I have been to see a maker of automation parts who sells from a catalogue to small machine shops, packing lines and labs. They need a belt-driven linear module axis: a beam with one servo-driven carriage, which the buyer hangs under a frame and wires to their own cabinet. Expect 300 a year in this length.

It joins their 65 class, so the beam is 65 mm wide; fittings may stand out from it. Stroke is 1,600 mm and top speed 3.9 m/s, at 78 mm a turn so that existing programs run unchanged. Travel is level with a 10 kg payload: full stroke in 1.2 s, every 3 s, over two shifts, repeating within 0.2 mm. At rest the carriage must hold 3,500 N straight down or 1,400 N sideways at the tool face, each alone. A wrong homing run must do no damage.

The motor comes from their range: 400 W, 230 V, 1.27 N m rated, 3.82 N m peak, 3,000 rpm, 60 mm flange, 50 mm spigot, four holes on a 70 mm circle, plain shaft 14 x 30 mm. The amplifier sits in the cabinet.

The module hangs from cross-members on 20-series slot nuts (slot 6) in two rows 30 mm apart, carriage underneath. Limits with the motor: 2,150 mm long, 90 mm below the mounting face, 190 mm to the side of the beam's centreline, and 15 kg, so that one fitter can lift it.

It works indoors among cardboard and plastic dust, which must stay out of the guide. Cables end in M12 plugs; earthing follows IEC 60204-1.

They want to list it at about €2,300, so works cost should stay under €1,000 with the motor.

They run an ordinary machine shop with printing and assembly benches, and buy in castings, mouldings, extrusions, sheet metal, welding, springs, finishing and catalogue motion parts.

**Design reasoning**

**What the moves ask of the motor**

The payload, carriage and belt together move about 11 kg. A full stroke in 1.2 s, half speeding up and half braking, needs 4 x 1.6 / 1.2² = 4.4 m/s², or 49 N. At 78 mm a turn the pulley's pitch radius is 12.41 mm, so the motor gives 1.27 / 0.01241 = 102 N rated and 308 N peak. Its 3,000 rpm gives 3.9 m/s. Direct drive is therefore enough.

A reducer would match the inertias better, but it adds 50 mm or more to a motor that already ends 167 mm from the centreline, and the limit is 190. Without one, the load at the shaft is 11 x 1.241² = 17 kg cm². I choose the high-inertia rotor of 0.66 kg cm²; the ratio is 26, where such motors allow 30.

**Where the guide lies**

A rail outside a 60 mm beam, with a 24 mm runner block and a 15 mm table, puts the tool face 99 mm down, past the 90 mm limit, and leaves the balls in the dust. The rail goes inside. The carriage reaches it through a 36 mm mouth in the beam's underside, and the tool face lies 76 mm down.

Two rails would take side loads more easily. A second rail with its blocks adds about 2.5 kg to an estimated 13 kg, which breaks the 15 kg limit, and it strains the price. So there is one size 15 rail with two runner blocks 58 mm apart, each rated at 7.8 kN.

**Two belt runs 22 mm apart**

A 5 mm tooth pitch does not divide 78 mm; a 3 mm pitch gives 26 teeth. That small pulley leaves 21.9 mm between the tooth tips of the two runs, and rail and seat must fit there:

- 1.8 mm under the return run's teeth
- 5.1 mm of beam floor, which holds the rail's M4 threads
- 12.5 mm of low rail
- 2.4 mm down to the working run

A rail of the common 15 mm height would touch the working run. The return run gets its own channel above the floor.

The belt is 25 mm wide polyurethane with steel cords. Its pretension of 320 N exceeds the 308 N peak by only 4%. How much of that running in and cold take away has to be worked out before I can say that neither run goes slack. It is estimated to stretch the belt's free 3.62 m by 6 mm. With the carriage at the far end the runs, 1.65 and 1.96 m long, then together give about 215 N/mm, so 10 N of friction shifts the carriage by 0.05 mm. A 15 mm belt would have 0.6 of that stiffness.

Each belt end lies in a jaw of the carriage under a toothed clamp with seven grooves. The clamp straddles the rail, and its screws are driven from below through the mouth.

**A drive block with no room for front screws**

The drive shaft runs in two 25 x 37 x 7 bearings in one 37 mm bore across the block. Screws from the front into any of the four M5 ports in the beam's end would cut into that bore. Instead, an anchor plate is dowelled and screwed to the beam first, and the block fits over it. Two M4 screws at 45 degrees draw the block up onto the plate's lower edge and back against the beam. The belt's pull presses the same joint together: 640 N at rest, and up to about 940 N when the carriage is close by and the motor gives its peak.

A disc coupling rated at 5 N m joins the motor to the shaft, inside the block and a 26 mm adapter. Its clamp screws are reached through two holes underneath.

**Tension at the far end**

The idler turns in a forked slide inside the end block. Two M4 screws pull the slide outward, each with 320 N at rest and up to 320 + 308 x 1.65 / 3.62 = 460 N at peak force, and a set screw locks it. It has 6 mm of travel, of which 3 mm gives the pretension. The beam's base slots run on through this block, so mounting nuts slide in from that end.

**Dust**

Bellows over 1,600 mm fold to roughly 200 mm at each end, and that would break the 2,150 mm length limit. A 44 x 0.1 mm stainless band covers the mouth instead, held by magnet strips. Rollers in the carriage's end caps draw it off the beam, lead it under the carriage's neck and lay it back. Felt strips close the gap beside it.

**Stopping in the length allowed**

At 3.9 m/s the load carries 84 J, and braking at 308 N takes 0.27 m. That much overrun at both ends would make the module about 2,440 mm long. I allow 10 mm and two polyurethane buffers at each end. Until it is homed, the axis is held to 0.6 m/s: 2 J, or 6.4 mm at peak force, within the 9.5 mm left after a limit sensor trips. From full speed only the amplifier's soft limits stop the carriage.

**Making 300 a year**

The beam is extruded in 6063, about 540 m a year. Milling it from solid would start with a 19 kg bar and could not reach the channel. Only the rail seat, ends and holes are machined.

Blocks, slide, adapter and carriage are milled from 6061; shafts are turned from C45. Both pulleys are cut from the same toothed bar, which serves the price. Covers, brackets and the flag are laser cut, so they need no dies of their own. End caps are milled from acetal, as 600 a year hardly pay for a mould. The support collar has its own extrusion but uses only 15 m a year, which is hard to justify on cost alone.

Rail, runner blocks, belt, bearings, coupling, band, sensors and connectors are bought.

**Cables**

Nothing electric rides on the carriage, so there is no cable chain. Two optical limit sensors and a magnetic home switch plug into one junction with an M12 connector. The motor's two leads end in M12 plugs on a bracket. The beam has its own M4 earth screw with a toothed washer that cuts through the anodising.

**Building and servicing**

The rail goes in first, then the anchor plate and the complete drive block. The carriage slides on from the far end, followed by collar and idler block. The belt is drawn round, clamped and tensioned; then come band, coupling, motor and sensors. For a belt change the end caps and band come off and the idler is slackened, and the module stays on its frame. Two sight holes under a cover show the return run.

**Check against the brief**

The module is not released before a pull test has set how many mounting nuts are packed with it, nor before the instructions on hanging and guarding it are written.

- **Stroke, speed, 78 mm a turn:** met; 1,795 - 2 x 97.5 = 1,600 mm, and 26 teeth of 3 mm give 78 mm, or 3.9 m/s at 3,000 rpm.
- **10 kg over full stroke in 1.2 s:** met; about 0.85 s at rated force, before friction. At one stroke every 3 s the 49 N stays below the rated 102 N; wear over two shifts is to be tested.
- **Repeatability 0.2 mm:** to be tested. Belt and load swing at about 22 Hz at the far end, so full payload needs the amplifier's vibration filter.
- **3,500 N down:** to be tested. Each runner block takes 1,750 N of its 7.8 kN and at worst hangs it on one M4 rail screw, whose preload is estimated at 2.6 kN. The load on the slot lips depends on how many nuts the buyer fits. Too few could let the beam fall. Worst is the sideways load, which rolls the beam on one edge and pulls on the row 44 mm away with up to 1,400 x 0.076 / 0.044 = 2.4 kN, against 1.75 kN a row here. A pull test on the lips sets the least number and spacing of nuts for that. The instructions state both, and that many nuts are packed with each module at a small cost.
- **1,400 N sideways:** to be tested. It rolls the rail with 1,400 x 0.049 = 69 N m. The rail's screws stand 7.5 mm from its edge, so they are pulled with 69 / 0.0075 = 9.2 kN in all. Each thread is estimated at 4.3 kN or more, and these screws may be tightened to 2 N m only. With a screw every 60 mm the nearest would take an estimated 3.75 kN, and a margin of 4.3 / 3.75 = 1.15 is too thin for a hanging load. The rail therefore has a screw every 30 mm, which costs special drilling and 29 more threads. At least three of them stand within the 98 mm that the two runner blocks span, so each takes about 9.2 / 3 = 3.1 kN, a margin of 1.4. That is still more than the preload of 2.6 kN, so the test must show that the rail doesn't stay lifted. If it does, the threads need steel inserts that allow a preload above 3.1 kN.
- **Wrong homing run:** to be tested. The 3 mm to spare gives sensor and amplifier 5 ms to react; if they are slower, the buffers take what is left of the 2 J. A false home position would shift the soft limits too, so the instructions must have it checked against a limit sensor before full speed is released. If the amplifier fails at full speed, the buffers cannot take 84 J, and the payload could break loose. Shock absorbers that could take it do not fit in the 16 mm between belt and band, so the instructions call for a guard around the axis that stops a loose payload: 10 kg at 3.9 m/s, or 76 J.
- **65 mm beam:** met.
- **Length:** met, 1,917 of 2,150 mm.
- **Depth:** met, 81 of 90 mm at the motor's lead housings, which hang 5 mm below the tool face.
- **Side reach:** met, 167 of 190 mm.
- **Mass:** met by estimate, 13 of 15 kg.
- **Motor fit:** met for the 60 mm flange, 50 mm spigot, 70 mm hole circle and 14 x 30 mm shaft. Whether their range has the high-inertia rotor is still to be asked; below 0.57 kg cm² the ratio passes 30.
- **Mounting:** met, with two conditions. Cover and collar stand up to 3.2 mm proud of the mounting face, so no cross-member may sit there. The cover's own nuts must come out before mounting nuts can pass to the two thirds of the beam on the drive side.
- **Dust:** to be tested, with roller wear: at top speed the 7 mm rollers turn at about 10,600 rpm. The band is bent both ways about 19,000 times in two shifts, so its fatigue has to be calculated as well.
- **M12 plugs:** met. **Earthing:** missed as drawn. The beam's earth tail is a separate 0.75 mm² wire, where IEC 60204-1 asks for 2.5 mm² with mechanical protection and 4 mm² without. Tail and ring terminal must go up to 4 mm²; then continuity is to be tested.
- **Cost:** not costed, so the €1,000 limit stays open until parts and work are priced, which must come before release. The single rail, direct drive, extruded beam and common pulley bar serve it.

The return run is the tightest fit. It sags 0.9 mm at rest and at most 1.7 mm at peak force, over a gap of 1.8 mm. Whether it brushes the floor at speed is to be tested.

design.py (build123d, millimetres) builds the pieces and their assembly, and ends with product, the parts list, where each made piece names the folder of its shop programs. Its other words: bodies: what moves as one, the first standing still; joins: how the copies of a body hold; joints: a tree, each at 0 in the pose drawn; flexible: thin and springy; stops: copies that meet at the end of a range; couples: gears, screws, belts and cables; cables: drawn only; order: each copy with the way it comes from, and how far; show: about six seconds of the product at work; stands: false if it is held, hung or bolted down; mounted: what a wall, door or bench holds; bends: pressed aside as the other moves; in_place: wound, tied or threaded where it sits; carries: the load of its use; yearly: how many are made in a year; spec: the ratings, loads, sizes and flows of such a product; drives: what moves each axis; tools: tool points with their payload. Part 1 of 2:

FILE: design.py
"""Belt-driven linear module, 65 class: 1,600 mm stroke, 78 mm a turn, 400 W servo.

It hangs from its base face with the carriage underneath. The housings have z = 0 on the base face,
the carriage's pieces have z = 0 on the table face, and round pieces turn about their own z.
"""
import math

from build123d import *


STROKE = 1600

# Screw threads, ISO 261, and their holes
PITCH = {3: 0.5, 4: 0.7, 5: 0.8}
CLEAR = {3: 3.4, 4: 4.5, 5: 5.5}
COUNTERBORE = {3: 6, 4: 7.5, 5: 9}
HEAD = {3: 5.5, 4: 7, 5: 8.5}
HEX_KEY = {3: 2.5, 4: 3, 5: 4}
SINK = {4: 4.4, 5: 5.4}
M3_THREAD = 6  # the usual depth of a blind one
LEAD_IN = 0.5
THIN, SHEET, PLATE = 1.21, 1.52, 3.04  # stock sheet

# Body
BODY_L, BODY_W, BODY_H, BODY_R = 1795, 65, 60, 4
SIDE = BODY_W / 2
EDGE_R = 0.4
SLOT_OPEN, SLOT_LIP, SLOT_W, SLOT_DEEP, SLOT_FLANK = 6.2, 1.8, 11, 6.1, 2.5  # 20-series T-slot, slot 6
BASE_SLOT_Y = 15
UPPER_SLOT_Z, LOWER_SLOT_Z = -25, -48
GROOVE_Z, GROOVE_W, GROOVE_DEEP = -12, 4, 5
SEAT_Z, SEAT_W, SEAT_DEEP, SEAT_STOCK = -27, 15.1, 2.5, 0.5  # the rail's seat, milled between two ribs
ROOF_Z, RIB_Z, RIB_INSIDE = SEAT_Z - SEAT_STOCK, SEAT_Z - SEAT_DEEP, SEAT_W / 2 - SEAT_STOCK
FLOOR_Z = -21.9  # of the belt's return channel, 1.8 below the teeth, which sag 0.9, or 1.7 at peak force; the rail's threads run through to it
RETURN_CHANNEL = [(0, -4.4), (7.5, -4.4), (11.1, -8), (15, -8), (15, FLOOR_Z), (0, FLOOR_Z)]  # half
SIDE_VOID = [(17, -16), (24.5, -16), (24.5, -25.5), (17, -25.5)]
MOUTH_W = 36  # the carriage's slot
CAVITY = [(0, ROOF_Z), (RIB_INSIDE, ROOF_Z), (RIB_INSIDE, RIB_Z), (11, RIB_Z), (13, ROOF_Z), (24.5, ROOF_Z), (24.5, -30), (21.5, -33), (21.5, -40), (24.5, -43), (24.5, -48.5),
          (MOUTH_W / 2, -55.5), (MOUTH_W / 2, -BODY_H), (0, -BODY_H)]  # half
UPPER_PORT, LOWER_PORT = (21.5, -11), (26, -36.5)  # screw ports for M5
PORTS = [(side * y, z) for y, z in (UPPER_PORT, LOWER_PORT) for side in (-1, 1)]
PORT_D, PORT_SLIT, PORT_THREAD = 4.2, 2, 14
DOWELS = [(-27.5, -17), (27.5, -17)]  # they locate the anchor plate and the idler block
DOWEL_D, DOWEL_L, DOWEL_HOLE = 3, 12, 7
DOWEL_TIGHT, DOWEL_SLIP = DOWEL_D - 0.02, DOWEL_D + 0.02
MAGNET_Y, MAGNET_W, MAGNET_T = 20.8, 3, 1.5  # magnet strips under the band
MAGNET_L = BODY_L - 1

# Belt and pulleys, HTD 3M: 26 teeth give 78 mm a turn
TOOTH_PITCH, TEETH, BELT_W = 3, 26, 25
PITCH_R = TEETH * TOOTH_PITCH / (2 * math.pi)
BELT_LAND, BELT_BACK = 0.38, 0.8  # inside and outside the cords
BELT_TOOTH = [(0.9, 0), (0.55, 1.1)]  # half a tooth: along the belt, height
PULLEY_R, PULLEY_L, PULLEY_BORE = PITCH_R - BELT_LAND, 26.5, 12
PULLEY_GROOVE_W, PULLEY_GROOVE_DEEP, PULLEY_TIP_R = 1.9, 1.3, 0.25
PULLEY_RECESS_D, PULLEY_RECESS = 18, 3  # in each end; the idler's flanges are pressed into them
PULLEY_FLOOR = PULLEY_L / 2 - PULLEY_RECESS
KEY_W, KEY_L, KEY_SHAFT, KEY_HUB, KEY_AT = 4, 16, 2.5, 1.8, 2  # DIN 6885 A
FLANGE_D = 28
AXIS_Z = -31
CENTRES = 1849.5

# Drive block and the anchor plate that lies in its back
DRIVE_L, DRIVE_NEAR, DRIVE_FAR, DRIVE_CHAMFER = 72, -37, 41, 2
DRIVE_X = -DRIVE_L / 2
DRIVE_BEARING = (25, 37, 7)  # 6805
BEARING_Y = 15  # the inner faces of all four bearings
CLIP_Y, CLIP_T, CLIP_W, CLIP_GAP, CLIP_GROOVE_D, CLIP_GROOVE_W = BEARING_Y + DRIVE_BEARING[2], 1.5, 2.3, 6, 38, 1.6  # snap ring SB 37
LIP_D, LIP_T = 34.5, 2  # the shoulder for the near bearing
REGISTER_D = 42  # H7, for the adapter
ANCHOR_T, ANCHOR_W, ANCHOR_H, ANCHOR_Z = 10, 64, 45, -50  # ANCHOR_Z: its lower edge, the only seat that sets the block's height
ANCHOR_PLAY, ANCHOR_SIDE_PLAY = 0.2, 0.1  # above and in front of the plate, and across it
ANCHOR_FACET, ANCHOR_SCREW_Y, ANCHOR_GRIP = 4, 18.5, 4.5  # two slanting screws draw the block onto that seat and against the body's end
ANCHOR_SLANT = 45
ANCHOR_WAY = Vector(math.cos(math.radians(ANCHOR_SLANT)), 0, math.sin(math.radians(ANCHOR_SLANT)))
ANCHOR_CORNERS = [Vector(-ANCHOR_T, side * ANCHOR_SCREW_Y, ANCHOR_Z) for side in (-1, 1)]  # where their axes cross the plate's edge
ANCHOR_HEADS = [corner - ANCHOR_WAY * ANCHOR_GRIP for corner in ANCHOR_CORNERS]
POCKET_R, ANCHOR_R = 5, 5.5  # corners of the milled pockets and of the plate
WINDOW_W, WINDOW_H, WINDOW_DEEP = 29, 33, 28  # the belt's way; its round corners clear a belt that runs against a flange
BUFFERS = [(-6, -54.5), (6, -54.5)]  # y and z, on each end block
BUFFER_D, BUFFER_H, BUFFER_STUD, BUFFER_THREAD = 10, 15, 6, 7

# Drive shaft and its hub
SHAFT_END, SHAFT_PLAY, SHAFT_THREAD = -18, 0.02, 10
SEAT_OVER, SEAT_PLAY = 0.01, 0.01  # bearing seats: k5 on the shafts, H7 in the housings, as the belt's pull stands still on the outer rings
HUB_WALL, HUB_SINK = 3.5, 11.2
SHOULDER_D, STUB_L = 24, 12

# Double-disc coupling with two clamp hubs; it takes 0.18 of offset and 0.4 along the shafts
COUPLING_D, COUPLING_L, COUPLING_HUB, COUPLING_DISCS, COUPLING_INSIDE, COUPLING_SLIT = 34, 38, 12.4, 2.2, 15, 1
COUPLING_Y = CLIP_Y + CLIP_T + 1
COUPLING_SCREW_X, COUPLING_SEAT, COUPLING_SCREWS = -11.5, 4, (4, COUPLING_L - 4)
COUPLING_ROOM, KEY_HOLE_D = 37, 4  # its bore in the adapter, and the holes under adapter and block for a hexagon key

# Servo, 60 mm frame, and the adapter that houses the coupling
MOTOR_W, MOTOR_L, MOTOR_FLANGE, MOTOR_CAP, MOTOR_R = 60, 100, 7, 62, 3
MOTOR_SPIGOT_D, MOTOR_SPIGOT_L, MOTOR_PCD = 50, 3, 70
MOTOR_SHAFT_D, MOTOR_SHAFT_L = 14, 30
MOTOR_HOLES = [(MOTOR_PCD / 2 * math.cos(math.radians(a)), MOTOR_PCD / 2 * math.sin(math.radians(a))) for a in (45, 135, 225, 315)]
MOTOR_OUTLETS, MOTOR_OUTLET_X, MOTOR_OUTLET_Y, MOTOR_BELOW = (46, 86), 20, 36, 50  # the power and encoder leads leave close under the motor, 6 or more above the table's face
MOTOR_HOUSINGS = (12, 12), (24, 20)
MOTOR_NM, MOTOR_PEAK_NM, MOTOR_RPM = 1.27, 3.82, 3000
ADAPTER_T, ADAPTER_SPIGOT_L, ADAPTER_RECESS, ADAPTER_PLAY = 26, 3, 3.3, 0.04
ADAPTER_SEAT, MOTOR_THREAD = 17, 11  # metal under its screws' heads; the depth of the motor's threads
ADAPTER_SCREWS, ADAPTER_THREAD = [(x, y) for x in (-21, 21) for y in (-14, 14)], 9.5
MOTOR_Y = DRIVE_FAR + ADAPTER_T
BASE_Z = MOTOR_BELOW - AXIS_Z  # the motor's lead housings hang lowest

# Idler block and tension slide
IDLER_L, IDLER_WALL, IDLER_SINK = 50, 8, 6
IDLER_X = DRIVE_X + CENTRES
T_CUTTER = 3.7  # the base slots run on through the block, with square T's
IDLER_BEARING, IDLER_RIM = (10, 22, 6), (25, 1.5)  # F6900 and its flange
RIM_SEAT_D, RIM_SEAT_Y = IDLER_RIM[0] + 0.4, BEARING_Y + IDLER_BEARING[2] - IDLER_RIM[1] - 0.05  # the idler floats 0.1 between the two flanges' seats
SLIDE_W, SLIDE_H, SLIDE_NOSE, SLIDE_BACK, SLIDE_CHAMFER, SLIDE_PLAY = 43, 35, 15, 21, 4, 0.2
FORK_W = 2 * BEARING_Y + 0.2
TENSION_SCREWS = (-10, 10)  # above and below the axle; the slide can go 3.5 in and 2.5 out
LOCK_X = IDLER_X - BODY_L + (SLIDE_NOSE + SLIDE_BACK) / 2
IDLER_PRESS, IDLER_KNURL_L = 0.02, 16  # a straight knurl in the axle's middle holds the pulley; it is drawn plain
IDLER_COLLAR_D = 15.5  # on the axle, which is pressed in until this meets the pulley
IDLER_FLANGE_T, IDLER_FLANGE_BORE, IDLER_SPIGOT_L, IDLER_SPIGOT_PRESS = 1, 16, 2.7, 0.04

# Guide: size 15 ball rail, low type
# The rail screws are tightened to 2 N m only, as for any rail on aluminium: their threads in the body's floor are weaker than the screws.
RAIL_L, RAIL_W, RAIL_H, RAIL_WAIST, RAIL_PITCH, RAIL_SCREWS, RAIL_SINK = 1790, 15, 12.5, 11, 30, 59, 5.3
RAIL_HOLES = [(k - (RAIL_SCREWS - 1) / 2) * RAIL_PITCH for k in range(RAIL_SCREWS)]
RUNNER_L, RUNNER_STEEL, RUNNER_W, RUNNER_H, RUNNER_GAP, RUNNER_HOLES, RUNNER_THREAD = 56.8, 39.8, 34, 24, 4.5, 26, 6
RUNNER_X = 29
RUNNER_PORT, PORT_RECESS_D, PORT_RECESS, ORING_BORE, ORING_CORD = 23, 5.6, 1.2, 2.5, 1.5  # the top grease port in each end piece, and its O-ring
RUNNER_SCREWS = [(end * RUNNER_X + u * RUNNER_HOLES / 2, v * RUNNER_HOLES / 2) for end in (-1, 1) for u in (-1, 1) for v in (-1, 1)]

# Carriage
CARRIAGE_X = (BODY_L - STROKE) / 2
TABLE_Z, TABLE_L, TABLE_H = -76, 122, 15
CROSS_SLOT_W, CROSS_SLOT_DEEP = 20, 1.5
TABLE_HOLES = [(x, y) for x in (-40, -15, 15, 40) for y in (-27.5, 27.5)]  # M5
TABLE_THREAD = 10
TABLE_DOWELS, TABLE_DOWEL_D, TABLE_DOWEL_DEEP = [(-27.5, -27.5), (27.5, -27.5)], 5, 8  # H7
CHANNEL_W, CHANNEL_DEEP = 45, 9.5  # the band's way through the table
BAY_X, BAY_W, BAY_R = 47.5, 52.8, 3.5  # room for the lifting rollers
NECK_W, NECK_Z = 33, SEAT_Z - RUNNER_H - TABLE_Z
RUNNER_SEAT = CHANNEL_DEEP + 4.2  # under the runner screws' heads
DATUM_UNDER, DATUM_Z = NECK_Z - 2, NECK_Z + 2.5  # the shoulder that lines up both runner blocks and takes the side load
ARM_W, ARM_Z, ARM_END = 22, 16.5, 72.5  # from the neck to under each jaw; its end meets the buffers
JAW_X, JAW_L, JAW_W, JAW_UNDER, JAW_Z = 69, 22, 38, 28, 33
JAW_GROOVE_W, JAW_GROOVE_DEEP = 25.6, 1.1  # shallower than the belt's back is thick
JAW_FROM, JAW_END = JAW_X - JAW_L / 2, JAW_X + JAW_L / 2
CLAMP_T, CLAMP_WEB, CLAMP_RELIEF_W = 6.35, 2, RAIL_W + 1.4  # it straddles the rail, and lifts 1.5 when loose; the belt's teeth need 1.2 to slide in
CLAMP_TEETH, CLAMP_GROOVE_L, CLAMP_GROOVE_DEEP = 7, 26.4, 1.2
CLAMP_SCREWS = [(x, y) for x in (-4.5, 4.5) for y in (-15, 15)]  # from below: screws and driver pass through the body's mouth
GREASE_X, GREASE_Y, GREASE_Z, GREASE_D = RUNNER_X - RUNNER_PORT, 10, 12.25, 2.5
GREASE_DEEP = SIDE - GREASE_Y + GREASE_D
GREASE_SLANT, SLANT_D = Vector(0, GREASE_Y, GREASE_Z - NECK_Z), 2  # from each port to its cross hole
TARGET_Y, TARGET_D, TARGET_T, TARGET_HOLE = -29.3, 4, 3, 4.1  # the home switch's magnet
SEAL_Y, SEAL_W, SEAL_T, SEAL_L = 24.7, 4, 1.5, 2 * BAY_X  # soft wool felt of 0.18 g/cm3
SEAL_SQUEEZE, SEAL_GROOVE_W = 0.1, SEAL_W + 0.2
SEAL_Z = -BODY_H - TABLE_Z + SEAL_SQUEEZE - SEAL_T  # the floor of its groove
OVERRUN = CARRIAGE_X - ARM_END - BUFFER_H  # 10, and the buffers can give 7.5 more before a jaw meets its end block

# End caps, rollers and sealing band
CAP_PLATE, CAP_L, CAP_H, CAP_NOSE_Z, CAP_WEDGE_W, CAP_FLANGE = 9, 29, 15.5, 7.5, 52, 1.5
CAP_ROOF, CAP_POCKET_L, CAP_POCKET_R, CAP_CHEEK_L, CAP_RELIEF = 8.3, 26, 2, 11.2, 2.5
CAP_SCREW_Y, CAP_SCREW_Z, CAP_THREAD = 29.25, 5, 8
COVER_Z, COVER_SLOT_H, COVER_SLOT_DEEP, COVER_SLOT_R, COVER_TONGUE_W, COVER_PLAY = 2.5, 3.2, 3, 10, 30, 0.25
BAND_W, BAND_T = 44, 0.1
ROLLER_D, ROLLER_BORE, ROLLER_CHAMFER, ROLLER_PLAY = 7, 3.1, 0.3, 0.3  # the play is between a pressing roller and the seated band
PIN_D, PIN_L, KNURL_D, KNURL_L = 3, CAP_WEDGE_W, 3.1, 3
LIFT_ROLLER = (-8, 12)  # x and z in the cap
PRESS_ROLLER = (21.5, -BODY_H - TABLE_Z - BAND_T - ROLLER_PLAY - ROLLER_D / 2)
BAND_CLAMP_X, BAND_CLAMP_L, BAND_CLAMP_W, BAND_SCREW_Y = 22, 14, 60, 25  # from the body's end; the screws stand beside the band, which has no holes

# Support collar and inspection cover
COLLAR_X, COLLAR_L, COLLAR_WALL, COLLAR_PLAY, COLLAR_R = 1328, 50, 2.5, 0.3, 1.5
COLLAR_FLUTE = 1
TONGUE_W, TONGUE_L, HOOK_W, HOOK_T, COLLAR_SCREWS = 5.4, 4.1, 9, 1.8, (10, 40)  # the set screws jack a hook against the slot's lips
HATCH_L, HATCH_W = 120, 38
HATCH_X = COLLAR_X - HATCH_L / 2 - 0.5
HATCH_SCREWS = [(x, y) for x in (-50, 50) for y in (-BASE_SLOT_Y, BASE_SLOT_Y)]
SIGHT_HOLES, SIGHT_D = (HATCH_X - 30, HATCH_X + 30), 12  # they show the wear and tracking of the belt's return run
CORD_D, CORD_L = 4.5, 78  # a black cord closes the near groove beside the cover, and a black strip the slot under it

# Sensors and connectors
HOME_X, HOME_T = 1222, 5
CROSSING_X, CROSSING_D, BUSH_D, BUSH_BORE = 1246, 3.9, 4, 3  # the home switch's lead passes through the body
FLAG_X, FLAG_L, FLAG_SCREWS, FLAG_SCREW_Z, FLAG_FOOT_Z, FLAG_WEB_Z, FLAG_TIP_Z, FLAG_R = 37.5, 40, (-15, -5), 4, 0.5, 9.3, 18, 1.2
SENSOR_HOLES, SENSOR_EAR, SENSOR_SLOT_Y, SENSOR_TOP = (-9.5, 9.5), 3, 6.7, 6
FLAG_REACH = PLATE + SENSOR_SLOT_Y + THIN / 2
LIMIT_BEYOND = 0.5  # the flag stays in the beam for 40 mm, so the sensors can be set up to 22 further in
LIMITS = (CARRIAGE_X + FLAG_X - FLAG_L / 2 - LIMIT_BEYOND, CARRIAGE_X + FLAG_X + STROKE + FLAG_L / 2 + LIMIT_BEYOND)
BRACKET_W, BRACKET_EDGE, BRACKET_SCREWS = 28, 5, (-7, 7)
PANEL_X, PANEL_FOOT, PANEL_OUT, PANEL_H, PANEL_SCREWS = 50, 36, 62, 22, (18, 30)  # the motor's two plugs point along the body
SOCKETS, SOCKET_D, SOCKET_FLAT, SOCKET_PLAY, SOCKET_L, SOCKET_TAIL = (27.5, 51.5), 12, 5.25, 0.15, 15, 15  # M12 x 1, IEC 61076-2
JUNCTION_X, JUNCTION_UP, JUNCTION_L, JUNCTION_H, JUNCTION_T, JUNCTION_SCREWS = 215, 13, 30, 18, 15, (-10, 10)  # for the three sensors
JUNCTION_PORTS = [(-1, 9.7), (1, 4.2), (1, 10.8)]  # at which end, and how far from the body
PLUG_L, PLUG_W, PLUG_T, PLUG_IN, PLUG_PLAY, PLUG_KEY, PLUG_BARB = 16, 10, 5.2, 7, 0.1, 1.5, 0.5  # mini-clamp, pressed onto each lead once that is threaded
EARTH_X, EARTH_THREAD, WASHER_T, LUG_T, LUG_L, LUG_D, LUG_BARREL = 20, 11, 0.5, 0.8, 12, 8, 3.2  # through the far lower port
CABLE_CLIPS, CABLE_CLIP_L = range(330, 1700, 190), 20  # over the far upper slot
CORNER_R = 2  # of the sheet pieces

LOW = (Align.CENTER, Align.CENTER, Align.MIN)
HIGH = (Align.CENTER, Align.CENTER, Align.MAX)
UP, DOWN, NEAR, FAR, FRONT, BACK = (0, 0, 1), (0, 0, -1), (0, -1, 0), (0, 1, 0), (-1, 0, 0), (1, 0, 0)


def facing(way, *points):
    """Places on a face that looks this way."""
    return [Plane(point, z_dir=way).location for point in points]


def block(x, y, z, mode=Mode.ADD):
    """A box between two values on each axis."""
    with Locations((sum(x) / 2, sum(y) / 2, sum(z) / 2)):
        Box(abs(x[1] - x[0]), abs(y[1] - y[0]), abs(z[1] - z[0]), mode=mode)


def about(width):
    return -width / 2, width / 2


def pilot_depth(size, depth):
    return depth + 2.5 * PITCH[size]


def tapped_hole(size, depth):
    """A blind metric thread, with its tapping drill's run-out."""
    Hole(size / 2, depth)
    Hole((size - PITCH[size]) / 2, pilot_depth(size, depth))


def both_sides(half):
    """A whole outline from a half that starts and ends on the middle line."""
    return half[1:-1] + [(-y, z) for y, z in half[-2:0:-1]]


def outline(points, mode=Mode.ADD):
    """A polygon in the open sketch, whichever way round its points run."""
    area = sum(a[0] * b[1] - b[0] * a[1] for a, b in zip(points, points[1:] + points[:1]))
    Polygon(*(points if area > 0 else points[::-1]), align=None, mode=mode)


def turned(points):
    """The half section (radius, z) of a round piece."""
    with BuildSketch(Plane.XZ) as half:
        outline(points)
    return half.sketch


def slot_places():
    """The six slots in the section; each place's y points into the body."""
    return [Location((side * BASE_SLOT_Y, 0), 180) for side in (-1, 1)] + [Location((side * SIDE, z), side * 90) for side in (-1, 1) for z in (UPPER_SLOT_Z, LOWER_SLOT_Z)]


def groove_places():
    return [Location((side * SIDE, GROOVE_Z), side * 90) for side in (-1, 1)]


def body_section():
    t_slot = [(0, 0), (SLOT_OPEN / 2, 0), (SLOT_OPEN / 2, SLOT_LIP), (SLOT_W / 2, SLOT_LIP), (SLOT_W / 2, SLOT_DEEP - SLOT_FLANK), (SLOT_W / 2 - SLOT_FLANK, SLOT_DEEP), (0, SLOT_DEEP)]
    with BuildSketch() as section:
        Rectangle(BODY_W, BODY_H, align=(Align.CENTER, Align.MAX))
        with Locations(*slot_places()):
            outline(both_sides(t_slot), Mode.SUBTRACT)
        with Locations(*groove_places()):
            Rectangle(GROOVE_W, 2 * GROOVE_DEEP, mode=Mode.SUBTRACT)
        outline(both_sides(RETURN_CHANNEL), Mode.SUBTRACT)
        outline(both_sides(CAVITY), Mode.SUBTRACT)
        for side in (-1, 1):
            outline([(side * y, z) for y, z in SIDE_VOID], Mode.SUBTRACT)
        corners = [v for v in section.vertices() if abs(v.X) > SIDE - 0.01 and (v.Y > -0.01 or v.Y < 0.01 - BODY_H)]
        fillet([v for v in section.vertices() if v not in corners], EDGE_R)
        fillet([v for v in section.vertices() if abs(v.X) > SIDE - 0.01 and (v.Y > -0.01 or v.Y < 0.01 - BODY_H)], BODY_R)
        with Locations((-MAGNET_Y, -BODY_H), (MAGNET_Y, -BODY_H)):
            Rectangle(MAGNET_W + 0.2, 2 * MAGNET_T, mode=Mode.SUBTRACT)
        with Locations(*PORTS):
            Circle(PORT_D / 2, mode=Mode.SUBTRACT)
        for side in (-1, 1):  # each port opens into the room beside it
            with Locations(Location((side * UPPER_PORT[0], UPPER_PORT[1]), 180), Location((side * LOWER_PORT[0], LOWER_PORT[1]), side * 90)):
                Rectangle(PORT_SLIT, 6, align=(Align.CENTER, Align.MIN), mode=Mode.SUBTRACT)
    return section.sketch


def make_body():
    with BuildPart() as body:
        extrude(Plane.YZ * body_section(), BODY_L, dir=BACK)
        block((0, BODY_L), about(SEAT_W), (SEAT_Z, RIB_Z), Mode.SUBTRACT)
        with Locations(*facing(DOWN, *[(BODY_L / 2 + x, 0, SEAT_Z) for x in RAIL_HOLES])):
            Hole(4 / 2, FLOOR_Z - SEAT_Z)
        for x, way in ((0, FRONT), (BODY_L, BACK)):
            with Locations(*facing(way, *[(x, y, z) for y, z in PORTS])):
                Hole(5 / 2, PORT_THREAD)
            with Locations(*facing(way, *[(x, y, z) for y, z in DOWELS])):
                Hole(DOWEL_TIGHT / 2, DOWEL_HOLE)
        with Locations(*facing(NEAR, (CROSSING_X, -SIDE, GROOVE_Z))):
            Hole(CROSSING_D / 2, BODY_W)
        with Locations(*[(x, 0, 0) for x in SIGHT_HOLES]):
            Hole(SIGHT_D / 2, 6)
        with Locations(*facing(FAR, (EARTH_X, SIDE, LOWER_PORT[1]))):
            Hole(4 / 2, EARTH_THREAD)
    return body.part


def dowel_holes(way):
    with Locations(*facing(way, *[(0, y, z) for y, z in DOWELS])):
        Hole(DOWEL_SLIP / 2, DOWEL_HOLE)


def make_anchor_plate():
    """Dowelled and screwed to the body first, it pilots the drive block and holds it with no screw in that block's front."""
    with BuildPart() as plate:
        with BuildSketch(Plane.YZ):
            with Locations((0, ANCHOR_Z + ANCHOR_H / 2)):
                RectangleRounded(ANCHOR_W, ANCHOR_H, ANCHOR_R)
            with Locations((0, AXIS_Z + WINDOW_H / 2)):
                RectangleRounded(WINDOW_W, ANCHOR_H, POCKET_R, align=(Align.CENTER, Align.MAX), mode=Mode.SUBTRACT)
        extrude(amount=-ANCHOR_T)
        with BuildSketch(Plane.XZ):
            outline([(-ANCHOR_T, ANCHOR_Z), (ANCHOR_FACET - ANCHOR_T, ANCHOR_Z), (-ANCHOR_T, ANCHOR_Z + ANCHOR_FACET)])
        extrude(amount=ANCHOR_W / 2, both=True, mode=Mode.SUBTRACT)
        with Locations(*facing(FRONT, *[(-ANCHOR_T, y, z) for y, z in PORTS])):
            CounterBoreHole(CLEAR[5] / 2, COUNTERBORE[5] / 2, SINK[5], ANCHOR_T)
        dowel_holes(BACK)
        with Locations(*facing(-ANCHOR_WAY, *ANCHOR_CORNERS)):
            Hole(4 / 2, 2 * ANCHOR_T)
    return plate.part


def end_block_holes(way):
    """What both end blocks have: the buffers' threads toward the body, and two threads for the band clamp underneath."""
    with Locations(*facing(way, *[(0, y, z) for y, z in BUFFERS])):
        tapped_hole(4, BUFFER_THREAD)
    with Locations(*facing(DOWN, *[(-way[0] * BAND_CLAMP_X, side * BAND_SCREW_Y, -BODY_H) for side in (-1, 1)])):
        tapped_hole(3, M3_THREAD)


def make_drive_block():
    """The shaft slides in from the motor's side with both bearings on it, up to the lip."""
    with BuildPart() as drive:
        block((-DRIVE_L, 0), (DRIVE_NEAR, DRIVE_FAR), (-BODY_H, 0))
        chamfer(drive.edges().filter_by(Axis.Y).group_by(Axis.Z)[-1].sort_by(Axis.X)[0], DRIVE_CHAMFER)
        with Locations(*facing(NEAR, (DRIVE_X, DRIVE_NEAR, AXIS_Z))):
            CounterBoreHole(LIP_D / 2, DRIVE_BEARING[1] / 2, -DRIVE_NEAR - CLIP_Y - LIP_T, -DRIVE_NEAR)
        with Locations(*facing(FAR, (DRIVE_X, DRIVE_FAR, AXIS_Z))):
            CounterBoreHole((DRIVE_BEARING[1] + SEAT_PLAY) / 2, REGISTER_D / 2, ADAPTER_RECESS, DRIVE_FAR + CLIP_Y)
        rims = drive.edges().filter_by(GeomType.CIRCLE).group_by(Axis.Y)
        chamfer(rims[0] + rims[-1], LEAD_IN)
        with Locations(*facing(FAR, (DRIVE_X, CLIP_Y, AXIS_Z))):
            Cylinder(CLIP_GROOVE_D / 2, CLIP_GROOVE_W, align=LOW, mode=Mode.SUBTRACT)
        with BuildSketch(Plane.YZ):
            with Locations((0, ANCHOR_Z + (ANCHOR_H + ANCHOR_PLAY) / 2)):
                RectangleRounded(ANCHOR_W + ANCHOR_SIDE_PLAY, ANCHOR_H + ANCHOR_PLAY, POCKET_R)
        extrude(amount=-ANCHOR_T - ANCHOR_PLAY, mode=Mode.SUBTRACT)
        with BuildSketch(Plane.YZ):
            with Locations((0, AXIS_Z)):
                RectangleRounded(WINDOW_W, WINDOW_H, POCKET_R)
        extrude(amount=-WINDOW_DEEP, mode=Mode.SUBTRACT)
        end_block_holes(BACK)
        with Locations(*facing(-ANCHOR_WAY, *ANCHOR_HEADS)):
            Cylinder(COUNTERBORE[4] / 2, 2 * ANCHOR_T, align=LOW, mode=Mode.SUBTRACT)
            Cylinder(CLEAR[4] / 2, ANCHOR_T, align=HIGH, mode=Mode.SUBTRACT)
        with Locations(*facing(DOWN, (DRIVE_X + COUPLING_SCREW_X, COUPLING_Y + COUPLING_SCREWS[0], -BODY_H))):
            Hole(KEY_HOLE_D / 2, BODY_H + AXIS_Z)
        with Locations(*facing(FAR, *[(DRIVE_X + x, DRIVE_FAR, AXIS_Z + z) for x, z in ADAPTER_SCREWS])):
            tapped_hole(4, ADAPTER_THREAD)
    return drive.part


def make_idler_block():
    """The body's outline runs on through it: mounting nuts slide in through its base slots, and plain grooves line up with the side slots."""
    with BuildPart() as idler:
        with BuildSketch(Plane.YZ):
            RectangleRounded(BODY_W, BODY_H, BODY_R, align=(Align.CENTER, Align.MAX))
            with Locations(*slot_places()):
                Rectangle(SLOT_OPEN, 2 * SLOT_DEEP, mode=Mode.SUBTRACT)
            with Locations(*[(side * BASE_SLOT_Y, -SLOT_LIP - T_CUTTER / 2) for side in (-1, 1)]):
                Rectangle(SLOT_W, T_CUTTER, mode=Mode.SUBTRACT)
            with Locations(*groove_places()):
                Rectangle(GROOVE_W, 2 * GROOVE_DEEP, mode=Mode.SUBTRACT)
        extrude(amount=IDLER_L)
        with BuildSketch(Plane.YZ):
            with Locations((0, AXIS_Z)):
                RectangleRounded(SLIDE_W + SLIDE_PLAY, SLIDE_H + SLIDE_PLAY, POCKET_R)
        extrude(amount=IDLER_L - IDLER_WALL, mode=Mode.SUBTRACT)
        dowel_holes(FRONT)
        end_block_holes(FRONT)
        with Locations(*facing(BACK, *[(IDLER_L, y, z) for y, z in PORTS])):
            CounterBoreHole(CLEAR[5] / 2, COUNTERBORE[5] / 2, IDLER_SINK, IDLER_L)
        with Locations(*facing(BACK, *[(IDLER_L, 0, AXIS_Z + z) for z in TENSION_SCREWS])):
            CounterBoreHole(CLEAR[4] / 2, COUNTERBORE[4] / 2, SINK[4], IDLER_WALL)
        with Locations(*facing(DOWN, (LOCK_X, 0, -BODY_H))):
            Hole(4 / 2, BODY_H + AXIS_Z)
    return idler.part


def make_tension_slide():
    with BuildPart() as slide:
        block((-SLIDE_NOSE, SLIDE_BACK), about(SLIDE_W), about(SLIDE_H))
        chamfer(slide.edges().filter_by(Axis.X), SLIDE_CHAMFER)
        for way in (NEAR, FAR):
            with Locations(*facing(way, (0, way[1] * SLIDE_W / 2, 0))):
                CounterBoreHole((IDLER_BEARING[1] + SEAT_PLAY) / 2, RIM_SEAT_D / 2, SLIDE_W / 2 - RIM_SEAT_Y, SLIDE_W / 2)
        block(about(2 * SLIDE_NOSE), about(FORK_W), about(SLIDE_H), Mode.SUBTRACT)
        with Locations(*facing(BACK, *[(SLIDE_BACK, 0, z) for z in TENSION_SCREWS])):
            Hole(4 / 2, SLIDE_BACK)
    return slide.part


def pulley_section():
    with BuildSketch() as section:
        Circle(PULLEY_R)
        with PolarLocations(PULLEY_R, TEETH):
            SlotOverall(2 * PULLEY_GROOVE_DEEP, PULLEY_GROOVE_W, mode=Mode.SUBTRACT)
        fillet([v for v in section.vertices() if abs(math.hypot(v.X, v.Y) - PULLEY_R) < 0.001], PULLEY_TIP_R)
    return section.sketch


def make_pulley():
    with BuildPart() as pulley:
        extrude(pulley_section(), PULLEY_L / 2, both=True)
        with Locations(*facing(UP, (0, 0, PULLEY_L / 2)), *facing(DOWN, (0, 0, -PULLEY_L / 2))):
            CounterBoreHole(PULLEY_BORE / 2, PULLEY_RECESS_D / 2, PULLEY_RECESS, PULLEY_L)
        chamfer(pulley.edges().filter_by(GeomType.CIRCLE).filter_by(lambda e: abs(e.radius - PULLEY_BORE / 2) < 0.01), LEAD_IN)
        block((0, PULLEY_BORE / 2 + KEY_HUB), about(KEY_W), about(PULLEY_L), Mode.SUBTRACT)
    return pulley.part


def drive_shaft_profile():
    """Radius and z along its outside, from the pulley's end to the coupling's."""
    pin, seat, stub, end = (PULLEY_BORE - SHAFT_PLAY) / 2, (DRIVE_BEARING[0] + SEAT_OVER) / 2, (MOTOR_SHAFT_D - SHAFT_PLAY) / 2, COUPLING_Y + STUB_L
    return [(pin - LEAD_IN, SHAFT_END), (pin, SHAFT_END + LEAD_IN), (pin, PULLEY_L / 2), (FLANGE_D / 2, PULLEY_L / 2), (FLANGE_D / 2, BEARING_Y),
            (seat, BEARING_Y), (seat, CLIP_Y), (SHOULDER_D / 2, CLIP_Y + 1), (SHOULDER_D / 2, COUPLING_Y),
            (stub, COUPLING_Y), (stub, end - LEAD_IN), (stub - LEAD_IN, end)]


def make_drive_shaft():
    with BuildPart() as shaft:
        revolve(turned([(0, SHAFT_END), *drive_shaft_profile(), (0, COUPLING_Y + STUB_L)]), Axis.Z)
        with Locations(*facing(DOWN, (0, 0, SHAFT_END))):
            tapped_hole(5, SHAFT_THREAD)
        with BuildSketch(Plane.YZ.offset(PULLEY_BORE / 2 - KEY_SHAFT)):
            with Locations((0, KEY_AT)):
                SlotOverall(KEY_L, KEY_W, rotation=90)
        extrude(amount=KEY_SHAFT, mode=Mode.SUBTRACT)
    return shaft.part


def make_shaft_hub():
    """The pulley's second flange and the seat of the outer bearing; z = 0 lies against the pulley."""
    seat, flange, length = (DRIVE_BEARING[0] + SEAT_OVER) / 2, BEARING_Y - PULLEY_L / 2, CLIP_Y - PULLEY_L / 2
    bore = PULLEY_BORE / 2
    with BuildPart() as hub:
        revolve(turned([(bore + LEAD_IN, 0), (FLANGE_D / 2, 0), (FLANGE_D / 2, flange), (seat, flange), (seat, length - LEAD_IN), (seat - LEAD_IN, length),
                        (0, length), (0, length - HUB_WALL), (bore, length - HUB_WALL), (bore, LEAD_IN)]), Axis.Z)
        with Locations((0, 0, length)):
            CounterSinkHole(CLEAR[5] / 2, HUB_SINK / 2, HUB_WALL, 90)
    return hub.part


def make_motor_adapter():
    with BuildPart() as adapter:
        with BuildSketch():
            RectangleRounded(MOTOR_W, MOTOR_W, MOTOR_R)
        extrude(amount=ADAPTER_T)
        Cylinder((REGISTER_D - ADAPTER_PLAY) / 2, ADAPTER_SPIGOT_L, align=HIGH)
        chamfer(adapter.faces().sort_by(Axis.Z)[0].edges(), LEAD_IN)
        with Locations((0, 0, ADAPTER_T)):
            CounterBoreHole(COUPLING_ROOM / 2, MOTOR_SPIGOT_D / 2, ADAPTER_RECESS, ADAPTER_T + ADAPTER_SPIGOT_L)
        with Locations(*[(x, y, ADAPTER_T) for x, y in ADAPTER_SCREWS]):
            CounterBoreHole(CLEAR[4] / 2, COUNTERBORE[4] / 2, ADAPTER_T - ADAPTER_SEAT, ADAPTER_T)
        with Locations(*[(x, y, ADAPTER_T) for x, y in MOTOR_HOLES]):
            tapped_hole(4, MOTOR_THREAD)
        with Locations(*facing(FAR, (COUPLING_SCREW_X, MOTOR_W / 2, COUPLING_Y + COUPLING_SCREWS[1] - DRIVE_FAR))):
            Hole(KEY_HOLE_D / 2, MOTOR_W / 2)
    return adapter.part


def idler_axle_profile():
    """Radius and z along its outside; each journal ends at a shoulder."""
    seat, middle, end = (IDLER_BEARING[0] + SEAT_OVER) / 2, (PULLEY_BORE + IDLER_PRESS) / 2, BEARING_Y + IDLER_BEARING[2]
    collar, rim = IDLER_COLLAR_D / 2, PULLEY_L / 2 + IDLER_FLANGE_T
    return [(seat - LEAD_IN, -end), (seat, LEAD_IN - end), (seat, -BEARING_Y), (middle - 0.2, -BEARING_Y), (middle, LEAD_IN - BEARING_Y), (middle, PULLEY_FLOOR),
            (collar, PULLEY_FLOOR), (collar, rim), (middle, rim), (middle, BEARING_Y), (seat, BEARING_Y), (seat, end - LEAD_IN), (seat - LEAD_IN, end)]


def make_idler_axle():
    profile = idler_axle_profile()
    with BuildPart() as axle:
        revolve(turned([(0, profile[0][1]), *profile, (0, profile[-1][1])]), Axis.Z)
    return axle.part


def idler_flange_profile():
    """Radius and z along its outside; z = 0 lies against the pulley."""
    spigot = (PULLEY_RECESS_D + IDLER_SPIGOT_PRESS) / 2
    return [(spigot - 0.2, -IDLER_SPIGOT_L), (spigot, LEAD_IN - IDLER_SPIGOT_L), (spigot, 0), (FLANGE_D / 2, 0), (FLANGE_D / 2, IDLER_FLANGE_T)]


def make_idler_flange():
    with BuildPart() as flange:
        revolve(turned([(IDLER_FLANGE_BORE / 2, -IDLER_SPIGOT_L), *idler_flange_profile(), (IDLER_FLANGE_BORE / 2, IDLER_FLANGE_T)]), Axis.Z)
    return flange.part


def make_carriage():
    """Table, neck and both belt jaws in one piece."""
    with BuildPart() as carriage:
        Box(TABLE_L, BODY_W, TABLE_H, align=LOW)
        block(about(2 * BAY_X + 2 * BAY_R), about(NECK_W), (TABLE_H, NECK_Z))
        block(about(2 * BAY_X), (-JAW_W / 2, 0), (DATUM_UNDER, NECK_Z))
        block(about(2 * BAY_X), (-JAW_W / 2, -RUNNER_W / 2), (NECK_Z, DATUM_Z))
        block(about(2 * ARM_END), about(ARM_W), (ARM_Z, NECK_Z))
        block(about(TABLE_L), about(CHANNEL_W), (0, CHANNEL_DEEP), Mode.SUBTRACT)
        block(about(CROSS_SLOT_W), about(BODY_W), (0, CROSS_SLOT_DEEP), Mode.SUBTRACT)
        with BuildSketch():
            with Locations((-TABLE_L / 2, 0), (TABLE_L / 2, 0)):
                RectangleRounded(TABLE_L - 2 * BAY_X, BAY_W, BAY_R)
        extrude(amount=ARM_Z, mode=Mode.SUBTRACT)
        with BuildSketch():  # the bays go on up beside the arms
            with GridLocations(TABLE_L, (BAY_W + ARM_W) / 2, 2, 2):
                RectangleRounded(TABLE_L - 2 * BAY_X, (BAY_W - ARM_W) / 2, BAY_R)
        extrude(amount=NECK_Z, mode=Mode.SUBTRACT)
        for end in (-1, 1):
            block((end * JAW_FROM, end * ARM_END), about(ARM_W), (NECK_Z, JAW_UNDER))
            block((end * JAW_FROM, end * JAW_END), about(JAW_W), (JAW_UNDER, JAW_Z))
            with Locations(*[(end * JAW_X + x, y, JAW_Z) for x, y in CLAMP_SCREWS]):
                Hole(CLEAR[3] / 2, JAW_Z - JAW_UNDER)
            with Locations(*facing((end, 0, 0), *[(end * TABLE_L / 2, side * CAP_SCREW_Y, CAP_SCREW_Z) for side in (-1, 1)])):
                tapped_hole(3, CAP_THREAD)
            with Locations(*facing(FAR, (end * GREASE_X, SIDE, GREASE_Z))):  # from each nipple to its runner block
                Hole(3 / 2, M3_THREAD)
                Hole(GREASE_D / 2, GREASE_DEEP)
            with Locations(*facing(NEAR, (end * GREASE_X, SIDE - GREASE_DEEP, GREASE_Z))):  # the drill's point
                Cone(GREASE_D / 2, 0, 0.3 * GREASE_D, align=LOW, mode=Mode.SUBTRACT)
            with Locations(*facing(-GREASE_SLANT, (end * GREASE_X, 0, NECK_Z))):
                Hole(SLANT_D / 2, GREASE_SLANT.length)
        block(about(2 * JAW_END), about(JAW_GROOVE_W), (JAW_Z - JAW_GROOVE_DEEP, JAW_Z), Mode.SUBTRACT)
        with Locations(*[(0, side * SEAL_Y, SEAL_Z) for side in (-1, 1)]):
            Box(TABLE_L, SEAL_GROOVE_W, TABLE_H - SEAL_Z, align=LOW, mode=Mode.SUBTRACT)
        with Locations(*facing(DOWN, *[(x, y, 0) for x, y in RUNNER_SCREWS])):
            CounterBoreHole(CLEAR[4] / 2, COUNTERBORE[4] / 2, RUNNER_SEAT, NECK_Z)
        with Locations(*facing(DOWN, *[(x, y, 0) for x, y in TABLE_HOLES])):
            tapped_hole(5, TABLE_THREAD)
        with Locations(*facing(DOWN, *[(x, y, 0) for x, y in TABLE_DOWELS])):
            Hole(TABLE_DOWEL_D / 2, TABLE_DOWEL_DEEP)
        with Locations(*facing(FAR, *[(FLAG_X + x, SIDE, FLAG_SCREW_Z) for x in FLAG_SCREWS])):
            tapped_hole(3, M3_THREAD)
        with Locations((0, TARGET_Y, TABLE_H)):
            Hole(TARGET_HOLE / 2, TARGET_T)
    return carriage.part


def make_belt_clamp():
    """z = 0 is the toothed face; the threads are in the two ears beside the rail."""
    with BuildPart() as clamp:
        with BuildSketch():
            RectangleRounded(JAW_L, JAW_W, CORNER_R)
        extrude(amount=CLAMP_T)
        block(about(JAW_L), about(CLAMP_RELIEF_W), (CLAMP_WEB, CLAMP_T), Mode.SUBTRACT)
        with BuildSketch():
            with GridLocations(TOOTH_PITCH, 0, CLAMP_TEETH, 1):
                SlotOverall(CLAMP_GROOVE_L, PULLEY_GROOVE_W, rotation=90)
        extrude(amount=CLAMP_GROOVE_DEEP, mode=Mode.SUBTRACT)
        with Locations(*[(x, y, CLAMP_T) for x, y in CLAMP_SCREWS]):
            Hole(3 / 2, CLAMP_T)
    return clamp.part


def make_end_cap():
    """x = 0 lies against the table's end; the cheeks reach into its bay."""
    with BuildPart() as cap:
        block((0, CAP_PLATE), about(BODY_W), (0, CAP_H))
        block((CAP_PLATE, CAP_L), about(BODY_W), (CAP_H - CAP_FLANGE, CAP_H))
        with BuildSketch(Plane.XZ):
            outline([(CAP_PLATE, 0), (CAP_L, CAP_NOSE_Z), (CAP_L, CAP_H), (-CAP_CHEEK_L, CAP_H), (-CAP_CHEEK_L, CAP_ROOF), (0, CAP_ROOF), (0, 0)])
        extrude(amount=CAP_WEDGE_W / 2, both=True)
        with BuildSketch(Plane.XY.offset(CAP_ROOF)):
            RectangleRounded(2 * CAP_POCKET_L, CHANNEL_W, CAP_POCKET_R)
            with GridLocations(0, CAP_WEDGE_W + CAP_RELIEF, 1, 2):  # reliefs at the cheeks' roots
                Circle(CAP_RELIEF / 2)
        extrude(amount=CAP_H, mode=Mode.SUBTRACT)
        with BuildSketch(Plane.XY.offset(COVER_Z)):
            with Locations((COVER_SLOT_DEEP - COVER_SLOT_R, 0)):
                SlotCenterToCenter(COVER_TONGUE_W, 2 * COVER_SLOT_R, rotation=90)
        extrude(amount=COVER_SLOT_H, mode=Mode.SUBTRACT)
        with Locations(*facing(BACK, *[(CAP_PLATE, side * CAP_SCREW_Y, CAP_SCREW_Z) for side in (-1, 1)])):
            Hole(CLEAR[3] / 2, CAP_PLATE)
        with Locations(*facing(FAR, *[(x, CAP_WEDGE_W / 2, z) for x, z in (LIFT_ROLLER, PRESS_ROLLER)])):
            Hole(PIN_D / 2, CAP_WEDGE_W)
    return cap.part


def make_band_roller():
    with BuildPart() as roller:
        Cylinder(ROLLER_D / 2, BAND_W)
        chamfer(roller.edges().filter_by(GeomType.CIRCLE), ROLLER_CHAMFER)
        Hole(ROLLER_BORE / 2)
    return roller.part


def make_carriage_cover():
    """Its tongues lie in the end caps' slots."""
    with BuildPart() as cover:
        with BuildSketch():
            Rectangle(TABLE_L - 2 * COVER_PLAY, CHANNEL_W - 2 * COVER_PLAY)
            Rectangle(TABLE_L + 2 * (COVER_SLOT_DEEP - COVER_PLAY), COVER_TONGUE_W)
            with GridLocations((TABLE_L / 2 + BAY_X), 0, 2, 1):
                RectangleRounded(TABLE_L / 2 - BAY_X - 2 * COVER_PLAY, BAY_W - 2 * COVER_PLAY, BAY_R - COVER_PLAY)
        extrude(amount=PLATE)
    return cover.part


def make_carriage_seal():
    with BuildPart() as seal:
        Box(SEAL_L, SEAL_W, SEAL_T, align=LOW)
    return seal.part


def make_band_clamp():
    with BuildPart() as clamp:
        with BuildSketch():
            RectangleRounded(BAND_CLAMP_L, BAND_CLAMP_W, CORNER_R)
            with GridLocations(0, 2 * BAND_SCREW_Y, 1, 2):
                Circle(CLEAR[3] / 2, mode=Mode.SUBTRACT)
        extrude(amount=PLATE)
    return clamp.part


def collar_section():
    inner, outer = SIDE + COLLAR_PLAY, SIDE + COLLAR_WALL
    with BuildSketch() as section:
        with Locations((0, COLLAR_WALL)):
            Rectangle(2 * outer, BODY_H + COLLAR_WALL, align=(Align.CENTER, Align.MAX))
        fillet(section.vertices(), COLLAR_R)
        Rectangle(2 * inner, BODY_H, align=(Align.CENTER, Align.MAX), mode=Mode.SUBTRACT)
        with Locations(*[(side * (inner - TONGUE_L / 2), LOWER_SLOT_Z) for side in (-1, 1)]):
            Rectangle(TONGUE_L, TONGUE_W)
        with Locations(*[(side * (inner - TONGUE_L + HOOK_T / 2), LOWER_SLOT_Z) for side in (-1, 1)]):
            Rectangle(HOOK_T, HOOK_W)
        for places, width in ((slot_places(), SLOT_OPEN), (groove_places(), GROOVE_W)):  # flutes in line with the body's slots
            with Locations(*[place * Pos(0, -COLLAR_WALL) for place in places]):
                Rectangle(width, 2 * COLLAR_FLUTE, mode=Mode.SUBTRACT)
    return section.sketch


def make_support_collar():
    """It slides on along the lower slots, and is open underneath for the carriage."""
    with BuildPart() as collar:
        extrude(Plane.YZ * collar_section(), COLLAR_L, dir=BACK)
        with Locations(*facing(FAR, *[(x, SIDE + COLLAR_WALL, LOWER_SLOT_Z) for x in COLLAR_SCREWS])):
            Hole(3 / 2, 2 * TONGUE_L)
    return collar.part


def make_inspection_cover():
    with BuildPart() as cover:
        with BuildSketch():
            RectangleRounded(HATCH_L, HATCH_W, CORNER_R)
            with Locations(*HATCH_SCREWS):
                Circle(CLEAR[3] / 2, mode=Mode.SUBTRACT)
        extrude(amount=SHEET)
    return cover.part


def make_sensor_bracket():
    """Flat on z = 0; the sensor's threads lie on its x axis."""
    span = UPPER_SLOT_Z - LOWER_SLOT_Z
    with BuildPart() as bracket:
        with BuildSketch():
            with Locations((0, -span / 2)):
                RectangleRounded(BRACKET_W, span + 2 * BRACKET_EDGE, CORNER_R)
            with Locations(*[(x, -span) for x in BRACKET_SCREWS]):
                Circle(CLEAR[3] / 2, mode=Mode.SUBTRACT)
            with Locations(*[(x, 0) for x in SENSOR_HOLES]):
                Circle(3 / 2, mode=Mode.SUBTRACT)
        extrude(amount=PLATE)
    return bracket.part


def bent_section(plane, points, thickness, radius):
    """A strip along its middle line, with this inside radius at each bend."""
    with BuildSketch(plane) as section:
        with BuildLine():
            FilletPolyline(*points, radius=radius + thickness / 2)
        trace(line_width=thickness)
    return section.sketch


def make_sensor_flag():
    """y = 0 lies on the table's side."""
    foot, web, blade = THIN / 2, FLAG_WEB_Z + THIN / 2, FLAG_REACH - THIN / 2
    with BuildPart() as flag:
        extrude(bent_section(Plane.YZ, [(foot, FLAG_FOOT_Z), (foot, web), (blade, web), (blade, FLAG_TIP_Z)], THIN, FLAG_R), FLAG_L / 2, both=True)
        with Locations(*facing(FAR, *[(x, THIN, FLAG_SCREW_Z) for x in FLAG_SCREWS])):
            Hole(CLEAR[3] / 2, THIN)
    return flag.part


def socket_section(play):
    """A panel plug's thread with its flat toward +x, or the hole for it."""
    with BuildSketch() as section:
        Circle(SOCKET_D / 2 + play)
        with Locations((SOCKET_FLAT + play, 0)):
            Rectangle(SOCKET_D, SOCKET_D, align=(Align.MIN, Align.CENTER), mode=Mode.SUBTRACT)
    return section.sketch


def make_connector_bracket():
    """y = 0 lies on the body's side, z = 0 on its lower slot, and x = 0 is the panel's back."""
    middle = PLATE / 2
    with BuildPart() as bracket:
        extrude(bent_section(Plane.XY, [(PANEL_FOOT, middle), (middle, middle), (middle, PANEL_OUT)], PLATE, PLATE), PANEL_H / 2, both=True)
        with Locations(*facing(FAR, *[(x, PLATE, 0) for x in PANEL_SCREWS])):
            Hole(CLEAR[3] / 2, PLATE)
        for y in SOCKETS:
            extrude(Plane((0, y, 0), DOWN, BACK) * socket_section(SOCKET_PLAY), PLATE, dir=BACK, mode=Mode.SUBTRACT)
    return bracket.part


# Bought parts

def rail_section(play):
    w, n, h = RAIL_W / 2 + play, RAIL_WAIST / 2 + play, RAIL_H
    with BuildSketch(Plane.YZ) as section:
        outline(both_sides([(0, 0), (w, 0), (w, 0.4 * h), (n, 0.55 * h), (n, 0.65 * h), (w, 0.8 * h), (w, 0.95 * h + play), (w - 0.05 * h, h + play), (0, h + play)]))
    return section.sketch

def make_rail():
    with BuildPart() as rail:
        extrude(rail_section(0), RAIL_L / 2, both=True)
        with Locations(*[(x, 0, RAIL_H) for x in RAIL_HOLES]):
            CounterBoreHole(CLEAR[4] / 2, COUNTERBORE[4] / 2, RAIL_SINK, RAIL_H)
    return rail.part


def make_runner_block():
    with BuildPart() as runner:
        block(about(RUNNER_STEEL), about(RUNNER_W), (RUNNER_GAP, RUNNER_H))
        block(about(RUNNER_L), about(RUNNER_W - 1), (RUNNER_GAP, RUNNER_H - 0.5))  # ball returns and end seals
        extrude(rail_section(0.05), RUNNER_L / 2, both=True, mode=Mode.SUBTRACT)
        with Locations((0, 0, RUNNER_H)):
            with GridLocations(RUNNER_HOLES, RUNNER_HOLES, 2, 2):
                Hole(4 / 2, RUNNER_THREAD)
            with GridLocations(2 * RUNNER_PORT, 0, 2, 1):
                CounterBoreHole(0.75, PORT_RECESS_D / 2, PORT_RECESS, 3)
    return runner.part


def belt_point(s, inward):
    """x and z, from the drive pulley's axis, at s along the belt from the bottom of that pulley and this far inside its cords."""
    r, wrap = PITCH_R - inward, math.pi * PITCH_R
    if s < 0:
        return -s, -r
    if s < wrap:
        return -r * math.sin(s / PITCH_R), -r * math.cos(s / PITCH_R)
    if s < wrap + CENTRES:
        return s - wrap, r
    if s < 2 * wrap + CENTRES:
        turn = (s - wrap - CENTRES) / PITCH_R
        return CENTRES + r * math.sin(turn), r * math.cos(turn)
    return 2 * (wrap + CENTRES) - s, -r


def make_belt():
    """Open-ended: from one jaw round both pulleys to the other."""
    # Its pretension of 320 N stretches it by two pitches, which are drawn as two more teeth
    first = DRIVE_X - (CARRIAGE_X - JAW_X) - CLAMP_TEETH // 2 * TOOTH_PITCH
    count = round((2 * CENTRES - 2 * JAW_X) / TOOTH_PITCH) + TEETH + CLAMP_TEETH
    start, end = first - TOOTH_PITCH / 2, first + (count - 0.5) * TOOTH_PITCH
    tooth = [(-u, h) for u, h in BELT_TOOTH] + BELT_TOOTH[::-1]
    inside = [belt_point(first + k * TOOTH_PITCH + u, BELT_LAND + h) for k in range(count) for u, h in tooth]
    r = PITCH_R + BELT_BACK
    toothed = Wire.make_polygon([(x, 0, z) for x, z in [(0, -r), belt_point(start, -BELT_BACK), belt_point(start, BELT_LAND), *inside,
                                                        belt_point(end, BELT_LAND), belt_point(end, -BELT_BACK), (CENTRES, -r)]], close=False)
    with BuildLine(Plane.XZ) as back:
        ThreePointArc((CENTRES, -r), (CENTRES + r, 0), (CENTRES, r))
        Line((CENTRES, r), (0, r))
        ThreePointArc((0, r), (-r, 0), (0, -r))
    with BuildPart() as belt:
        extrude(Pos(0, -BELT_W / 2, 0) * Face(Wire(toothed.edges() + back.edges())), BELT_W, dir=FAR, clean=False)
    return belt.part


def make_sealing_band():
    """In the carriage's coordinates: flat on the body, and led under the neck by the rollers."""
    # It is drawn out with 10 N and then clamped, so it bows less than 2 toward the cover, which is 2.9 away, and loads each roller with 3 N.
    # The stiff band takes one long S from roller to roller; it is drawn as a straight between two bends
    r, pressed = (ROLLER_D + BAND_T) / 2, PRESS_ROLLER[1] + ROLLER_PLAY
    run, rise = PRESS_ROLLER[0] - LIFT_ROLLER[0], pressed - LIFT_ROLLER[1]
    slope = math.atan2(rise, run) + math.asin(2 * r / math.hypot(run, rise))
    lifted = (TABLE_L / 2 + LIFT_ROLLER[0] + r * math.tan(slope / 2), LIFT_ROLLER[1] - r)
    seated = (TABLE_L / 2 + PRESS_ROLLER[0] - r * math.tan(slope / 2), pressed + r)
    beyond = BAND_CLAMP_X + BAND_CLAMP_L / 2
    with BuildPart() as band:
        with BuildSketch(Plane.XZ):
            with BuildLine():
                FilletPolyline((-CARRIAGE_X - beyond, seated[1]), (-seated[0], seated[1]), (-lifted[0], lifted[1]), lifted, seated, (BODY_L - CARRIAGE_X + beyond, seated[1]), radius=r)
            trace(line_width=BAND_T)
        extrude(amount=BAND_W / 2, both=True)
    return band.part


def make_magnet_strip():
    with BuildPart() as strip:
        Box(MAGNET_L, MAGNET_W, MAGNET_T, align=LOW)
    return strip.part


def make_servo_motor():
    """z = 0 is the flange's face; the lead housings stand toward +y."""
    with BuildPart() as motor:
        with BuildSketch():
            RectangleRounded(MOTOR_W, MOTOR_W, MOTOR_R)
            with Locations(*MOTOR_HOLES):
                Circle(CLEAR[4] / 2, mode=Mode.SUBTRACT)
        extrude(amount=MOTOR_FLANGE)
        with BuildSketch(Plane.XY.offset(MOTOR_FLANGE)):
            Rectangle(MOTOR_W, MOTOR_W)
            with GridLocations(MOTOR_W - 3, MOTOR_W - 3, 2, 2):  # flutes for the screws
                Circle(9, mode=Mode.SUBTRACT)
        extrude(amount=MOTOR_L - MOTOR_FLANGE)
        chamfer(motor.faces().sort_by(Axis.Z)[-1].edges(), 1)
        with BuildSketch(Plane.XY.offset(MOTOR_CAP)):  # the seam of the encoder's cap
            Rectangle(MOTOR_W, MOTOR_W)
            Rectangle(MOTOR_W - 1, MOTOR_W - 1, mode=Mode.SUBTRACT)
        extrude(amount=0.8, mode=Mode.SUBTRACT)
        Cylinder((MOTOR_SPIGOT_D - SHAFT_PLAY) / 2, MOTOR_SPIGOT_L, align=HIGH)
        with BuildSketch(Plane.XZ.offset(-MOTOR_BELOW)):
            for z, size in zip(MOTOR_OUTLETS, MOTOR_HOUSINGS):
                with Locations((0, z)):
                    RectangleRounded(*size, MOTOR_R)
        extrude(amount=MOTOR_BELOW - MOTOR_W / 2)
        with Locations(*facing(BACK, *[(MOTOR_OUTLET_X, MOTOR_OUTLET_Y, z) for z in MOTOR_OUTLETS])):
            Cylinder(4.5, MOTOR_OUTLET_X, align=HIGH)
        with Locations(*facing(DOWN, (0, 0, -MOTOR_SPIGOT_L))):
            Hole(MOTOR_SHAFT_D / 2 + 0.03, MOTOR_SPIGOT_L + MOTOR_CAP)
    return motor.part


def make_servo_shaft():
    with BuildPart() as shaft:
        with Locations((0, 0, -MOTOR_SHAFT_L)):
            Cylinder(MOTOR_SHAFT_D / 2, MOTOR_SHAFT_L + MOTOR_CAP - 0.1, align=LOW)
        chamfer(shaft.faces().sort_by(Axis.Z)[0].edges(), LEAD_IN)
    return shaft.part


def make_coupling():
    """Two slit hubs, two packs of spring discs and a spacer; the motor's shaft passes freely through discs and spacer."""
    with BuildPart() as coupling:
        Cylinder(COUPLING_D / 2, COUPLING_L, align=LOW)
        Hole(MOTOR_SHAFT_D / 2)
        chamfer(coupling.edges().filter_by(GeomType.CIRCLE), LEAD_IN)
        with Locations((0, 0, COUPLING_HUB)):
            Cylinder(COUPLING_INSIDE / 2, COUPLING_L - 2 * COUPLING_HUB, align=LOW, mode=Mode.SUBTRACT)
        with BuildSketch(*[Plane.XY.offset(z) for z in (COUPLING_HUB, COUPLING_L - COUPLING_HUB - COUPLING_DISCS)]):
            Circle(COUPLING_D / 2)
            Circle(COUPLING_D / 2 - 2, mode=Mode.SUBTRACT)
        extrude(amount=COUPLING_DISCS, mode=Mode.SUBTRACT)
        for z in (0, COUPLING_L - COUPLING_HUB):
            block((-COUPLING_D / 2, 0), about(COUPLING_SLIT), (z, z + COUPLING_HUB), Mode.SUBTRACT)
        with Locations(*facing(FAR, *[(COUPLING_SCREW_X, COUPLING_SEAT, z) for z in COUPLING_SCREWS])):
            Cylinder(COUNTERBORE[3] / 2, COUPLING_D, align=LOW, mode=Mode.SUBTRACT)
            Hole(CLEAR[3] / 2, COUPLING_SEAT)
            Hole(3 / 2, COUPLING_D)
    return coupling.part


def make_inner_ring(bearing):
    bore, _, width = bearing
    with BuildPart() as ring:
        Cylinder(bore / 2 + 1.9, width, align=LOW)
        Hole(bore / 2)
        chamfer(ring.edges().filter_by(GeomType.CIRCLE).sort_by(SortBy.RADIUS)[:2], 0.3)
    return ring.part


def make_outer_ring(bearing, rim=None):
    bore, outside, width = bearing
    with BuildPart() as ring:
        Cylinder(outside / 2, width, align=LOW)
        chamfer(ring.edges().filter_by(GeomType.CIRCLE), 0.3)
        if rim:
            with Locations((0, 0, width)):
                Cylinder(rim[0] / 2, rim[1], align=HIGH)
        Hole(bore / 2 + 1.95)
    return ring.part
